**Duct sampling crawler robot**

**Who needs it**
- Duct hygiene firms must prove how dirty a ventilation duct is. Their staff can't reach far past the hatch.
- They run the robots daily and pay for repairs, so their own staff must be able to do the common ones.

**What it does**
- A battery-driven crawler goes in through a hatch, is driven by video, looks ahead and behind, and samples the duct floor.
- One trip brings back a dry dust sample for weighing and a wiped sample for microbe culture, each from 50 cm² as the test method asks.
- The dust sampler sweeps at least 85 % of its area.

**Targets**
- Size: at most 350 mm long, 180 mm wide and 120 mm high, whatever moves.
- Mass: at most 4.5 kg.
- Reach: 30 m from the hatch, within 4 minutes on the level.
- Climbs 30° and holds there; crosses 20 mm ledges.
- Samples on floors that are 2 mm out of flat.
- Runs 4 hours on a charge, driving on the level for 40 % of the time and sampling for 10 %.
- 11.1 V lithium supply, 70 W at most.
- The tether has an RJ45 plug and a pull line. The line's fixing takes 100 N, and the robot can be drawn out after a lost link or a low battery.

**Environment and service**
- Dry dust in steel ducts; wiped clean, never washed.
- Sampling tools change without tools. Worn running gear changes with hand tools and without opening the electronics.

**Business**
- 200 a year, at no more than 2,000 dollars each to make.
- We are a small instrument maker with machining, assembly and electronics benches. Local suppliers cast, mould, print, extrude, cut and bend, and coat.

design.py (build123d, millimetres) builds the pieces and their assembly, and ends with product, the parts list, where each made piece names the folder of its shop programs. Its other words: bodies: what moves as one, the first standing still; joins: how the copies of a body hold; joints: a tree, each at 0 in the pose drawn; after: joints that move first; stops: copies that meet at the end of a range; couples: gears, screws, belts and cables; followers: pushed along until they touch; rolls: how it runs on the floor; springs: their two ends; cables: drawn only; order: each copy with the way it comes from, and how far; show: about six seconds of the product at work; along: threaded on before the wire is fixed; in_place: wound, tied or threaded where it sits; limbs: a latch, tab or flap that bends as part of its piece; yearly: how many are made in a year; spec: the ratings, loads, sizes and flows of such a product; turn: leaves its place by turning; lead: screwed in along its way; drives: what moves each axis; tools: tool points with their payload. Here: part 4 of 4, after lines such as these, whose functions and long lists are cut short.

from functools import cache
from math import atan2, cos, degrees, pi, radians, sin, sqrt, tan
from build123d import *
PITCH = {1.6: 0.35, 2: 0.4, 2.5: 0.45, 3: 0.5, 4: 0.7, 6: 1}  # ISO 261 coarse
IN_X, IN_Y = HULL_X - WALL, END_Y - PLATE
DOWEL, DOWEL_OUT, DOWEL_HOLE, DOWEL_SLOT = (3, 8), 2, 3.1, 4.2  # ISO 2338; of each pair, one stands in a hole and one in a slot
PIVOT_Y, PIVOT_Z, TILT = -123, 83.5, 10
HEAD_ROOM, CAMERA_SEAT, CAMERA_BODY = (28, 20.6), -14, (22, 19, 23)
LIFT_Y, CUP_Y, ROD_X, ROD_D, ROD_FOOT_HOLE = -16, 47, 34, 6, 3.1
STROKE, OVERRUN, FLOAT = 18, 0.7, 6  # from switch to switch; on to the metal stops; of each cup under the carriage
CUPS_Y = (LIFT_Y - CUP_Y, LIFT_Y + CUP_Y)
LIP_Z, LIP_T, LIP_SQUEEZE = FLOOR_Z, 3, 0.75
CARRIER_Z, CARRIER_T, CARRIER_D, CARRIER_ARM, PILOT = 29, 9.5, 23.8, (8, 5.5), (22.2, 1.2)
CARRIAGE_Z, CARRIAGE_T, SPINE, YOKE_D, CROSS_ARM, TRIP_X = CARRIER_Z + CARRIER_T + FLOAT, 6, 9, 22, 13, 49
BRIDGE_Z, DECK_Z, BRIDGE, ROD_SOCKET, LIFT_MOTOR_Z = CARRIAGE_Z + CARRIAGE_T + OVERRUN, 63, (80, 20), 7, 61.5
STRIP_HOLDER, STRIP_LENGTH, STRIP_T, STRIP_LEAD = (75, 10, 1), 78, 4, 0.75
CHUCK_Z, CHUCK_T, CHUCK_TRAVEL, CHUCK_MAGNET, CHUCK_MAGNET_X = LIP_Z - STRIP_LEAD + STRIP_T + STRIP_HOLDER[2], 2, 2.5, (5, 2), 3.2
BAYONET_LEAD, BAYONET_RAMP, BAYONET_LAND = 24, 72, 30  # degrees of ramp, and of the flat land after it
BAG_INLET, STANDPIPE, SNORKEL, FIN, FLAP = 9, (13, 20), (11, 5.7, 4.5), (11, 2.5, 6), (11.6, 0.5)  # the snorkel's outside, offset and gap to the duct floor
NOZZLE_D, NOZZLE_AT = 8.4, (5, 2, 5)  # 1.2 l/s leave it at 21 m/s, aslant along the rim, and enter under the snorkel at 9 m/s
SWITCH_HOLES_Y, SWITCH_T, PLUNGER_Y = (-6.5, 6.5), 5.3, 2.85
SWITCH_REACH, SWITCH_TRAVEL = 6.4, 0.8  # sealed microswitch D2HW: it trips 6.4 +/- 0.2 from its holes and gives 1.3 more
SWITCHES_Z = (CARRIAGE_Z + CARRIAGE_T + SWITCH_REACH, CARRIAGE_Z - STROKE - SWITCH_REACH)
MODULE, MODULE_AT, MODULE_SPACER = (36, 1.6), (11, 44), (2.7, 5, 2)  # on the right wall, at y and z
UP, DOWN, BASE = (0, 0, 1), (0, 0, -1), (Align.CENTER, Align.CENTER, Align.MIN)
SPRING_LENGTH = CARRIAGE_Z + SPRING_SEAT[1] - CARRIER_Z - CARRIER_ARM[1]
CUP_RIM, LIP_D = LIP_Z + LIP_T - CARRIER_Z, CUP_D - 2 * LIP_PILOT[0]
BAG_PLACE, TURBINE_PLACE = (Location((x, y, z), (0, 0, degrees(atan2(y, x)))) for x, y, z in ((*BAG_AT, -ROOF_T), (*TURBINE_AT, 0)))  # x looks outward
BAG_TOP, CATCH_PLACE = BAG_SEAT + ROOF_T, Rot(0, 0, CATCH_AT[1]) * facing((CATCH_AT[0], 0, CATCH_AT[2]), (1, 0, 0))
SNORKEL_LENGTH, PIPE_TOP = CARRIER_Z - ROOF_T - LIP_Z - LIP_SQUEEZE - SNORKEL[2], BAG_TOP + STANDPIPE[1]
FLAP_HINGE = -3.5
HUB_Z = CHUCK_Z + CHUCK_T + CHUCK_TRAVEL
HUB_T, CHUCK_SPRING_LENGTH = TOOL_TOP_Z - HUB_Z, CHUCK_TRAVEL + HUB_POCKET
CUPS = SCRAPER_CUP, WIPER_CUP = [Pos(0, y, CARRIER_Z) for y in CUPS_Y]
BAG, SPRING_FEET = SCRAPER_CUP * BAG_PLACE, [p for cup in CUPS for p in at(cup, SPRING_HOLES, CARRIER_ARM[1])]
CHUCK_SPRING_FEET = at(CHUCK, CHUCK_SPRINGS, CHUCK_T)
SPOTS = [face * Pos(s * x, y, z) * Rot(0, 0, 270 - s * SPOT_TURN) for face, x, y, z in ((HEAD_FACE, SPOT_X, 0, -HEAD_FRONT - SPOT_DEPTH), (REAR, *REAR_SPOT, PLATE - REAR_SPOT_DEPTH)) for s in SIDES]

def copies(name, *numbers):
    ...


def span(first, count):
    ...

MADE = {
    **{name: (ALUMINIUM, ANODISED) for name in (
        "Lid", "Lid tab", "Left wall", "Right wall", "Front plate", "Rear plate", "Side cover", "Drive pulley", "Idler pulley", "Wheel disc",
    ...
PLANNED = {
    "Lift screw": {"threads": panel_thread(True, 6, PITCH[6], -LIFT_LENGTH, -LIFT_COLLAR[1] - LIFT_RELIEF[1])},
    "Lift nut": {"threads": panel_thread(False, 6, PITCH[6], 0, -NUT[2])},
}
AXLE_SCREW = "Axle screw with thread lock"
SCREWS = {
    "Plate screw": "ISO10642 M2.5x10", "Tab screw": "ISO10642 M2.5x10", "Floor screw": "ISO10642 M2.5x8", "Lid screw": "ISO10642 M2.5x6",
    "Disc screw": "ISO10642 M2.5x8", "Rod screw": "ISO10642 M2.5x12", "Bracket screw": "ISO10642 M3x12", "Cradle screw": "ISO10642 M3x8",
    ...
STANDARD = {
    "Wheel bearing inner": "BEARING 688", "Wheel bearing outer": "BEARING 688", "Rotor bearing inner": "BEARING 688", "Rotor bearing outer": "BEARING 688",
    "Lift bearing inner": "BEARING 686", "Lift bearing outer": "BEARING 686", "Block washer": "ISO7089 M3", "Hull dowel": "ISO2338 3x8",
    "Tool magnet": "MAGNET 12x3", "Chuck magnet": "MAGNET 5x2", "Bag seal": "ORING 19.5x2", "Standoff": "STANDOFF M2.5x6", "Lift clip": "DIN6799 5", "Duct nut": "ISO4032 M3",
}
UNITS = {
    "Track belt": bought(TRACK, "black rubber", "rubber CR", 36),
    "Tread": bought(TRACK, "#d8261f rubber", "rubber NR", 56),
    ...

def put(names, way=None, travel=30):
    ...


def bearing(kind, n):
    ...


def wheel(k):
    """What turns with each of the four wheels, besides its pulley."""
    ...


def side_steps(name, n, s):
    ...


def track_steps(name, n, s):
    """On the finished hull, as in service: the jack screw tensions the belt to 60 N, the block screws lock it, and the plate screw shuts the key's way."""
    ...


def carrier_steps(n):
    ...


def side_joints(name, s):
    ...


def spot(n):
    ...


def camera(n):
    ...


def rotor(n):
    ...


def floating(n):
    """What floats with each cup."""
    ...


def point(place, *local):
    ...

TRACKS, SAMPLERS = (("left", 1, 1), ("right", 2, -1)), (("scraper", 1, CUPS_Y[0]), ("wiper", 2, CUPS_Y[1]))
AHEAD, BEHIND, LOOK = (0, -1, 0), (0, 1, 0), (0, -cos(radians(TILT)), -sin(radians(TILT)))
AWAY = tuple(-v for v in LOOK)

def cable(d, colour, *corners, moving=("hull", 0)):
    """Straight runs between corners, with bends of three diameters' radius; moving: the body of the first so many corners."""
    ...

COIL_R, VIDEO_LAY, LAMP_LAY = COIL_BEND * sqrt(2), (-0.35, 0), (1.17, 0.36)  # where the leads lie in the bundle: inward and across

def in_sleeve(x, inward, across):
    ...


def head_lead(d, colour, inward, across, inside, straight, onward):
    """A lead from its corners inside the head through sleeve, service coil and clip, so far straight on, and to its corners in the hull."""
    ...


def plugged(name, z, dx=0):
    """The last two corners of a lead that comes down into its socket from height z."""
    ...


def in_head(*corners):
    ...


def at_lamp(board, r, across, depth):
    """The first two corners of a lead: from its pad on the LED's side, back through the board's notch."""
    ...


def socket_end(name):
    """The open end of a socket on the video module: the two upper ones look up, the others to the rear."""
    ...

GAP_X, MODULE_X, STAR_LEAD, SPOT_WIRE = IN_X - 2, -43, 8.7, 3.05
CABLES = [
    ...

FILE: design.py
    *[head_lead(0.7, colour, LAMP_LAY[0], s * LAMP_LAY[1], [*at_lamp(lamp, SPOT_WIRE, across, 7), *in_head(*way), in_sleeve(-12, LAMP_LAY[0], s * LAMP_LAY[1])],
                14, [(s * 0.6 - 37, -72, z), (-44, -40, z), *plugged("camera lamps", z, s * 0.6)])
      for colour, s, lamp, across, way in (("red", -1, SPOTS[1], -0.45, []), ("black", 1, SPOTS[0], 0.45, [(12, 10.5, -9.2), (-12, 10.5, -9.2), (-12, 0, -9.2)])) for z in [87.5 + s * 0.4]],
    cable(0.7, "white", *at_lamp(SPOTS[1], SPOT_WIRE, 0.45, 7), *in_head((-12.5, 11, 9.2), (12.5, 11, 9.2)), *at_lamp(SPOTS[0], SPOT_WIRE, -0.45, 7)[::-1], moving=("camera head", 6)),
    cable(0.8, "red", *at_lamp(SPOTS[2], SPOT_WIRE, 0.45, 14), (-22, 114, 85), (-48.8, 104, 84.5), (-48.8, 32, 82.5), *plugged("rear lamps", 82.5, 0.55)),
    cable(0.8, "white", *at_lamp(SPOTS[2], SPOT_WIRE, -0.45, 8), (-15, 128, 59.8), (15, 128, 59.8), *at_lamp(SPOTS[3], SPOT_WIRE, 0.45, 8)[::-1]),
    cable(0.8, "black", *at_lamp(SPOTS[3], SPOT_WIRE, -0.45, 14), (14, 113, 84), (-22, 113, 83.5), (-48.8, 104, 83.4), (-48.8, 32, 81.4), *plugged("rear lamps", 81.4, -0.55)),
    cable(2, "black", socket_end("controller"), (MODULE_X, 14, 61), (-GAP_X, 14, 68.5), (-GAP_X, 14, 86), *plugged("video", 86)),
    head_lead(2.4, "black", *VIDEO_LAY, [in_sleeve(-CAMERA_BODY[0] / 2, *VIDEO_LAY)],
              7, [(-46, -80, PIVOT_Z), (-46, -60, PIVOT_Z), (-GAP_X, -30, 80), (-GAP_X, 5, 80), (-GAP_X, 5, 68.5), (MODULE_X, 5, 61), socket_end("front camera")]),
    cable(2.4, "black", (0, 115, 61.5), (0, 115, 53), (-4, 70, 57), (-30, 48, 57), (-40, 37, 53), socket_end("rear camera")),
    cable(3, "blue", (-42, 117.5, 73), (-42, 49, 73), (-42, 49, 47), socket_end("data")),
    cable(1.2, "black", (20.5, 127.5, 79), (20.5, 120, 79), (18, 113, 60.7), (-8, 50, 60.7), (-34, 30, 60.7), (MODULE[1] + MODULE_SPACER[2] - IN_X, 20, 60.7)),
]

product = {
    "name": "Duct sampling crawler robot",
    "yearly": 200,
    "pieces": {
        **{name: {"folder": name.lower().replace(" ", "_"), "material": material, "finish": finish, **PLANNED.get(name, {})} for name, (material, finish) in MADE.items()},
        **{name: {"bought": size, "finish": "blackened steel"} for name, size in SCREWS.items()},
        **{name: {"bought": size} for name, size in STANDARD.items()},
        **UNITS,
    },
    "bodies": {
        "hull": copies("Floor"),
        **{f"{name} drive wheel": copies("Drive pulley", n) + wheel(2 * n - 1) + copies("Drive axle", n) + copies("Drive motor shaft", n) + copies("Axle set screw", n) + copies("Key", n)
           + copies("Wheel bearing inner", 4 * n - 3, 4 * n - 2) + copies("Bearing spacer", 3 * n - 2, 3 * n - 1) + copies("Axle washer", 2 * n - 1) + copies(AXLE_SCREW, 2 * n - 1) for name, n, _ in TRACKS},
        **{f"{name} idler wheel": copies("Idler pulley", n) + wheel(2 * n) + copies("Wheel bearing outer", 4 * n - 1, 4 * n) + copies("Bearing sleeve", 2 * n) for name, n, _ in TRACKS},
        "camera head": [*copies("Camera housing"), *copies("Camera cover"), *copies("Camera pad"), *copies("Head screw", 1, 2, 3, 4), *camera(1), *copies("Camera screw", 1, 2), *spot(1), *spot(2),
                        *copies("Spot grommet", 1, 2), *copies("Camera pivot"), *copies("Pivot grommet"), *copies("Servo horn"), *copies("Horn screw", 1, 2), *copies("Tilt servo output")],
        "lift spindle": ["Lift screw-1", "Lift motor shaft-1", "Lift bearing inner-1", "Lift shim-1", "Lift clip-1", "Shaft set screw-1"],
        "carriage": ["Carriage-1", "Lift nut-1", *copies("Nut screw", 1, 2), *copies("Guide bush", 1, 2)],
        "upper plunger": ["Switch plunger-1"], "lower plunger": ["Switch plunger-2"],
        "scraper cup": [*floating(1), "Scraper cup-1", "Turbine mount-1", "Turbine fan-1", *copies("Duct gasket", 1, 2), "Return duct-1", *copies("Duct nut", 1, 2), *copies("Duct screw", 1, 2),
                        "Bag connector-1", "Bag catch-1", "Bag seal-1", "Bag flap-1", "Dust bag-1", *copies("Lead tie", 1, 2)],
        "wiper cup": [*floating(2), "Wiper cup-1", "Lead tie-3"],
        "scraper rotor": ["Tool holder-1", *rotor(1), "Tool magnet-1", *copies("Tool pin", 1, 2), "Blade holder-1", *copies("Scraper", 1, 2)],
        "wiper rotor": ["Wiper hub-1", *rotor(2)],
        "wiper chuck": ["Wiper chuck-1", *copies("Chuck magnet", 1, 2), *copies("Chuck pin", 1, 2), *copies("Chuck spring", 1, 2), "Strip holder-1", "Wiping strip-1"],
    },
    "joins": [
        *[[f"Wheel bearing outer-{4 * n - k}", f"{'Motor bracket' if k > 1 else 'Idler pulley'}-{n}", "press"] for n in (1, 2) for k in range(4)],
        *[[f"Snap ring-{n}", f"Motor bracket-{n}", "snap"] for n in (1, 2)],
        *[[f"Hull dowel-{n}", "Left wall-1" if n < 5 else "Right wall-1", "press"] for n in span(1, 8)], ["Belly seal-1", "Floor-1", "glue"],
        *[[f"Rotor bearing outer-{n}", f"Cup carrier-{n}", "press"] for n in (1, 2)], ["Tool holder-1", "Rotor bearing inner-1", "glue"], ["Wiper hub-1", "Rotor bearing inner-2", "glue"],
        ["Lift clip-1", "Lift screw-1", "snap"],
        *[[f"Guide bush-{n}", "Carriage-1", "press"] for n in (1, 2)],
        *[[f"Tool pin-{n}", "Tool holder-1", "press"] for n in (1, 2)], ["Tool magnet-1", "Tool holder-1", "glue"],
        ["Blade holder-1", "Tool magnet-1", "magnet"], *[[f"Scraper-{n}", "Blade holder-1", "glue"] for n in (1, 2)],
        *[join for n in (1, 2) for join in ([f"Chuck pin-{n}", "Wiper chuck-1", "press"], [f"Chuck magnet-{n}", "Wiper chuck-1", "glue"], ["Strip holder-1", f"Chuck magnet-{n}", "magnet"])],
        ["Wiping strip-1", "Strip holder-1", "clamp"],  # the felt is 0.8 wider than the stiff channel that it is pushed into
        ["Cup lip-1", "Scraper cup-1", "glue"], ["Cup lip-2", "Wiper cup-1", "glue"],
        ["Bag seal-1", "Scraper cup-1", "press"], ["Dust bag-1", "Bag connector-1", "press"],  # an O-ring and an elastic neck, both undone by hand
        ["Bag catch-1", "Bag connector-1", "glue"], ["Bag catch-1", "Scraper cup-1", "snap"],
        ["Bag flap-1", "Bag connector-1", "glue"], *[[f"{name} cap-1", f"{name} socket-1", "press"] for name in ("Charge", "Data")],
        ["Camera pivot-1", "Camera housing-1", "glue"], ["Pivot grommet-1", "Camera pivot-1", "press"],
        ["Tilt servo output-1", "Servo horn-1", "press"],  # a spline, which the bush's flange keeps engaged
        *[[f"Spot board-{n}", "Camera housing-1" if n < 3 else "Rear plate-1", "glue"] for n in span(1, 4)],
        *[[f"Spot LED-{n}", f"Spot board-{n}", "solder"] for n in span(1, 4)],
        *[[f"Standoff-{n}", "Deck-1", "press"] for n in span(1, 4)],  # self-clinching
        *[[f"Battery stop-{n}", "Deck-1", "glue"] for n in span(1, 4)],
        *[[f"Lead tie-{n}", f"{seat}-1", "tie"] for n, seat in enumerate(("Scraper cup", "Scraper cup", "Wiper cup", "Deck", "Deck", "Deck"), 1)],
        *[[f"{name} grommet-{n}", seat, "press"] for name, seat, numbers in (("Lamp", "Lamp holder-1", (1, 2)), ("Spot", "Camera housing-1", (1, 2)), ("Spot", "Rear plate-1", (3, 4))) for n in numbers],
        ["Camera pad-1", "Camera cover-1", "glue"], ["Battery pad-1", "Deck-1", "glue"], ["Battery pad-2", "Lid-1", "glue"],
    ],
    "joints": [
        *side_joints("left", 1), *side_joints("right", -1),
        {"name": "camera tilt", "type": "hinge", "on": "hull", "moves": "camera head", "at": [0, PIVOT_Y, PIVOT_Z], "axis": [-1, 0, 0], "range": [-2, 198]},
        {"name": "lift", "type": "slide", "on": "hull", "moves": "carriage", "at": [0, LIFT_Y, CARRIAGE_Z], "axis": [0, 0, -1], "range": [-OVERRUN, STROKE + OVERRUN]},
        {"name": "lift screw", "type": "hinge", "on": "hull", "moves": "lift spindle", "at": [0, LIFT_Y, BRIDGE_Z], "axis": [0, 0, 1]},
        *[{"name": f"{name} float", "type": "slide", "on": "carriage", "moves": f"{name} cup", "at": [0, y, CARRIAGE_Z], "axis": [0, 0, 1], "range": [0, FLOAT], "after": {"lift": LIP_Z - STRIP_LEAD}} for name, _, y in SAMPLERS],
        *[{"name": name, "type": "hinge", "on": f"{name} cup", "moves": f"{name} rotor", "at": [0, y, CARRIER_Z], "axis": [0, 0, 1]} for name, _, y in SAMPLERS],
        {"name": "strip float", "type": "slide", "on": "wiper rotor", "moves": "wiper chuck", "at": [0, CUPS_Y[1], HUB_Z], "axis": [0, 0, 1], "range": [0, CHUCK_TRAVEL]},
        {"name": "upper limit", "type": "slide", "on": "hull", "moves": "upper plunger", "at": [IN_X - SWITCH_T / 2, LIFT_Y - PLUNGER_Y, SWITCHES_Z[0]], "axis": [0, 0, -1], "range": [-OVERRUN, SWITCH_TRAVEL]},
        {"name": "lower limit", "type": "slide", "on": "hull", "moves": "lower plunger", "at": [IN_X - SWITCH_T / 2, LIFT_Y + PLUNGER_Y, SWITCHES_Z[1]], "axis": [0, 0, 1], "range": [-SWITCH_TRAVEL - OVERRUN, 0]},
    ],
    "limbs": [{"name": "bag flap", "of": "Bag flap-1", "box": [[FLAP_HINGE, -FLAP[0], -1], [FLAP[0], FLAP[0], 1]], "at": list(point(BAG, FLAP_HINGE, 0, PIPE_TOP + FLAP[1] / 2)), "axis": list(-BAG.y_axis.direction), "range": [0, 70]}],
    "followers": [{"joint": f"{name} limit", "between": [f"Switch plunger-{n}", "Carriage-1"], "toward": 1} for n, name in ((1, "upper"), (2, "lower"))],
    "stops": [
        {"joint": "lift", "at": -OVERRUN, "between": ["Carriage-1", "Lift bridge-1"]}, {"joint": "lift", "at": STROKE + OVERRUN, "between": ["Guide bush-1", "Floor-1"]},
        *[{"joint": f"{name} float", "at": end, "between": [copy, "Carriage-1"]} for name, n, _ in SAMPLERS for end, copy in ((0, f"Shoulder screw-{3 * n}"), (FLOAT, f"Cup carrier-{n}"))],
        *[{"joint": "strip float", "at": end, "between": [copy, "Wiper hub-1"]} for end, copy in ((0, "Chuck pin-1"), (CHUCK_TRAVEL, "Wiper chuck-1"))],
    ],

    "couples": [
        *[{"follows": f"{name} idler", "drive": f"{name} drive", "between": [f"Idler pulley-{n}", f"Drive pulley-{n}"], "belt": f"Track belt-{n}"} for name, n, _ in TRACKS],
        {"follows": "lift screw", "drive": "lift", "ratio": 360 / PITCH[6], "between": ["Lift screw-1", "Lift nut-1"]},  # the motor turns the screw, and that moves the nut
    ],
    "springs": [
        *[{"copy": f"Float spring-{k + 1}", "from": [f"{SAMPLERS[k // 3][0]} cup", list(foot.position)], "to": ["carriage", list(point(foot, 0, 0, SPRING_LENGTH))]} for k, foot in enumerate(SPRING_FEET)],
        *[{"copy": f"Chuck spring-{k + 1}", "from": ["wiper chuck", list(foot.position)], "to": ["wiper rotor", list(point(foot, 0, 0, CHUCK_SPRING_LENGTH))]} for k, foot in enumerate(CHUCK_SPRING_FEET)],
    ],
    "rolls": {"along": [0, -1, 0], "wheels": [[f"{name} drive", f"Drive pulley-{n}"] for name, n, _ in TRACKS]},  # it stands on the treads, which run round with their belts
    "drives": [
        *[{"joint": f"{name} drive", "by": [f"Drive motor-{n}", f"Drive motor shaft-{n}"], "rated": 0.8, "peak": 1.6, "speed": 300, "brake": True}
          for name, n, _ in TRACKS],  # the speed is on the level, the peak at the bridge's 2 A; the self-locking worm holds, and there is no separate brake
        {"joint": "camera tilt", "by": ["Tilt servo-1", "Tilt servo output-1"], "rated": 0.08, "peak": 0.22, "speed": 60},
        {"joint": "lift", "by": ["Lift motor-1", "Lift motor shaft-1"], "rated": 40, "peak": 120, "speed": 4},
        *[{"joint": name, "by": [f"Rotor motor-{n}", f"Rotor motor shaft-{n}"], "rated": 0.1, "peak": 0.3, "speed": 540} for name, n, _ in SAMPLERS],
    ],
    "tools": [{"on": "Scraper cup-1", "at": [0, CUPS_Y[0], CARRIER_Z + CUP_RIM], "payload_kg": 0.01}],
    "cables": CABLES,  # rails, drivers and leads are listed above CABLES
    "order": [
        put(["Floor-1"]), put(["Belly seal-1"], UP),
        {"group": "sampler", "steps": [
            put(["Carriage-1"]), put(copies("Guide bush", 1, 2), DOWN), put(["Lift nut-1"], DOWN), put(copies("Nut screw", 1, 2), UP), *carrier_steps(1), *carrier_steps(2),
            put(["Scraper cup-1", "Wiper cup-1"], DOWN, 70), put(copies("Cup screw", *span(1, 6)), DOWN), put(copies("Cup lip", 1, 2), DOWN),
            put(copies("Duct nut", 1, 2), DOWN, 10), put(["Turbine mount-1"], UP, 40), put(["Turbine fan-1"], UP, 40), put(copies("Duct gasket", 1, 2), UP), put(["Return duct-1"], UP), put(copies("Duct screw", 1, 2), UP),
            {"put": copies("Lead tie", 1, 2, 3), "in_place": "tied"},
            {"group": "lift", "steps": [
                put(["Lift bridge-1"]), put(["Lift motor-1", "Lift motor shaft-1"], UP), put(copies("Gearmotor screw", 1, 2), DOWN),
                {"group": "spindle", "steps": [put(["Lift screw-1"]), put(bearing("Lift", 1), UP), put(["Lift shim-1"], UP), put(["Lift clip-1"], (-1, 0, 0), 15)]},
                put(["@spindle"], DOWN), put(copies("Retaining screw", 1, 2), DOWN, 40), put(["Shaft set screw-1"], BEHIND, 15), put(copies("Guide rod", 1, 2), DOWN), put(copies("Rod screw", 1, 2), UP)]},
            put(["@lift"], UP, 75)]},  # the lift screw is turned into its nut as the bridge comes down
        put(["@sampler"], UP, 60), put(copies("Rod foot screw", 1, 2), DOWN),  # tightened with the carriage down, which sets the rods' spacing
        *[step for name, n, s in TRACKS for step in (side_steps(name, n, s), {"put": [f"@{name} side"], "path": [[0, 0, DOWEL_OUT + 1], [s * 70, 0, 0]]})],
        put(copies("Floor screw", *span(1, 8)), DOWN),
        {"group": "nose", "steps": [
            put(["Front plate-1"]),
            *[put(copies("Optic reflector", n) + copies("Optic lens", n), BEHIND) for n in (1, 2)], *[put(copies("Headlight star", n) + copies("Headlight LED", n), BEHIND) for n in (1, 2)],
            put(copies("Thermal pad", 1, 2), BEHIND), put(["Lamp holder-1"], BEHIND), put(copies("Holder screw", 1, 2, 3), BEHIND), put(copies("Lamp grommet", 1, 2), BEHIND),
            put(["Camera cradle-1"], UP), put(copies("Cradle screw", 1, 2), UP, 40),
            {"group": "head", "steps": [
                put(["Camera housing-1"]), put(copies("Spot grommet", 1, 2), LOOK), put(spot(1), LOOK), put(spot(2), LOOK),
                {"group": "camera", "steps": [put(camera(1)), put(copies("Camera screw", 1, 2), LOOK)]}, put(["@camera"], AWAY, 40),
                {"group": "head cover", "steps": [put(["Camera cover-1"]), put(["Camera pad-1"], LOOK)]}, put(["@head cover"], AWAY), put(copies("Head screw", 1, 2, 3, 4), AWAY),
                put(["Servo horn-1"], (1, 0, 0)), put(copies("Horn screw", 1, 2), (1, 0, 0)),
                put(["Camera pivot-1"], (-1, 0, 0)), put(["Pivot grommet-1"], (-1, 0, 0)), put(["Pivot bush-1"], (-1, 0, 0))]},
            put(["@head"], UP, 40), put(["Bush cap-1"], UP), put(copies("Bush cap screw", 1, 2), UP), put(["Tilt servo-1", "Tilt servo output-1"], (1, 0, 0)), put(copies("Servo screw", 1, 2), (1, 0, 0)),
            put(["Lead clip-1"], (-1, 0, 0)), put(["Clip screw-1"], (-1, 0, 0))]},  # tightened with the head in the middle of its range
        put(["@nose"], AHEAD, 70), put(copies("Plate screw", 2, 4), AHEAD),
        {"group": "tail", "steps": [
            put(["Rear plate-1"]), put(copies("Spot grommet", 3, 4), AHEAD), put(camera(2), AHEAD), put(copies("Rear camera screw", 1, 2), BEHIND), put(spot(3), BEHIND), put(spot(4), BEHIND),
            put(["Main switch-1", "Charge socket-1", "Data socket-1", "Tether eye-1"], BEHIND), put(["Switch nut-1", "Charge socket nut-1", "Data socket nut-1"], AHEAD),
            put(["Antenna socket-1"], AHEAD), put(["Antenna nut-1"], BEHIND), put(["Antenna-1"], BEHIND), put(["Charge cap-1", "Data cap-1"], BEHIND)]},
        put(["@tail"], BEHIND, 40), put(copies("Plate screw", 5, 6, 7, 8), BEHIND),
        {"group": "deck", "steps": [put(["Deck-1"]), put(copies("Standoff", 1, 2, 3, 4), DOWN), put(["Battery pad-1"], UP), put(copies("Battery stop", 1, 2, 3, 4), UP)]},
        put(["@deck"], UP, 60), put(copies("Deck screw", 1, 2, 3, 4), UP, 40),
        {"put": copies("Lead tie", 4, 5, 6), "in_place": "tied"},  # looped loosely round the leads before the deck goes down, and drawn tight from above at a mark on each lead
        put(["Controller board-1"], UP, 40), put(copies("Board screw", 1, 2, 3, 4), UP, 40),
        put(["Battery-1"], UP, 40),
        {"group": "lid", "steps": [put(["Lid-1"]), put(["Battery pad-2"], DOWN)]}, put(["@lid"], UP, 40), put(copies("Lid screw", 1, 2, 3, 4), UP),
        *[step for track in TRACKS for step in track_steps(*track)],
        {"group": "bag", "steps": [put(["Bag connector-1"]), put(["Bag catch-1"], (BAG * CATCH_PLACE).z_axis.direction), put(["Bag seal-1"], UP, 40), put(["Bag flap-1"], UP), put(["Dust bag-1"], UP)]},
        {"put": ["@bag"], "turn": {"at": list(BAG.position), "axis": [0, 0, -1], "angle": BAYONET_LAND},
         "path": [[0, 0, -BAYONET_LEAD * BAYONET_RAMP / 360], [0, 0, -65]], "lead": BAYONET_LEAD, "at": list(BAG.position)},
        {"group": "scraper", "steps": [put(["Blade holder-1"]), put(copies("Scraper", 1, 2), DOWN)]}, put(["@scraper"], DOWN),
        {"group": "wiper", "steps": [put(["Strip holder-1"]), put(["Wiping strip-1"], DOWN)]}, put(["@wiper"], DOWN),
    ],
    "show": [
        {"move": {"roll": 250, "camera tilt": 40}, "seconds": 1.6},
        {"light": True, "seconds": 0.3},
        {"move": {"lift": LIP_Z - STRIP_LEAD, "camera tilt": 0}, "seconds": 1},
        {"move": {"lift": LIP_Z, "strip float": STRIP_LEAD}, "seconds": 0.1},
        {"move": {"lift": STROKE, "scraper float": STROKE - LIP_Z, "wiper float": STROKE - LIP_Z, "bag flap": 60}, "seconds": 0.4},
        {"move": {"scraper": 720, "wiper": 720}, "seconds": 1.5, "steady": True},
        {"move": {"lift": LIP_Z, "scraper float": 0, "wiper float": 0, "bag flap": 0}, "seconds": 0.3},
        {"move": {"lift": 0, "strip float": 0, "camera tilt": 190}, "seconds": 1.2},
        {"move": {"roll": 0}, "seconds": 1.4},
    ],
    "spec": {"size": [160, 309, 100], "grams": 4000, "volts": 11.1, "watts": 70, "run_hours": 4,
             "loads": [{"on": "Tether eye-1", "newtons": 100, "way": [0, 1, 0]}],
             "flows": [{"of": "air", "bar": 0.03, "in": list(point(BAG, SNORKEL[1], 0, 1 - SNORKEL_LENGTH)), "out": list(point(SCRAPER_CUP * TURBINE_PLACE, *NOZZLE_AT)), "open": {"bag flap": 70}, "bore": 8}]},
}
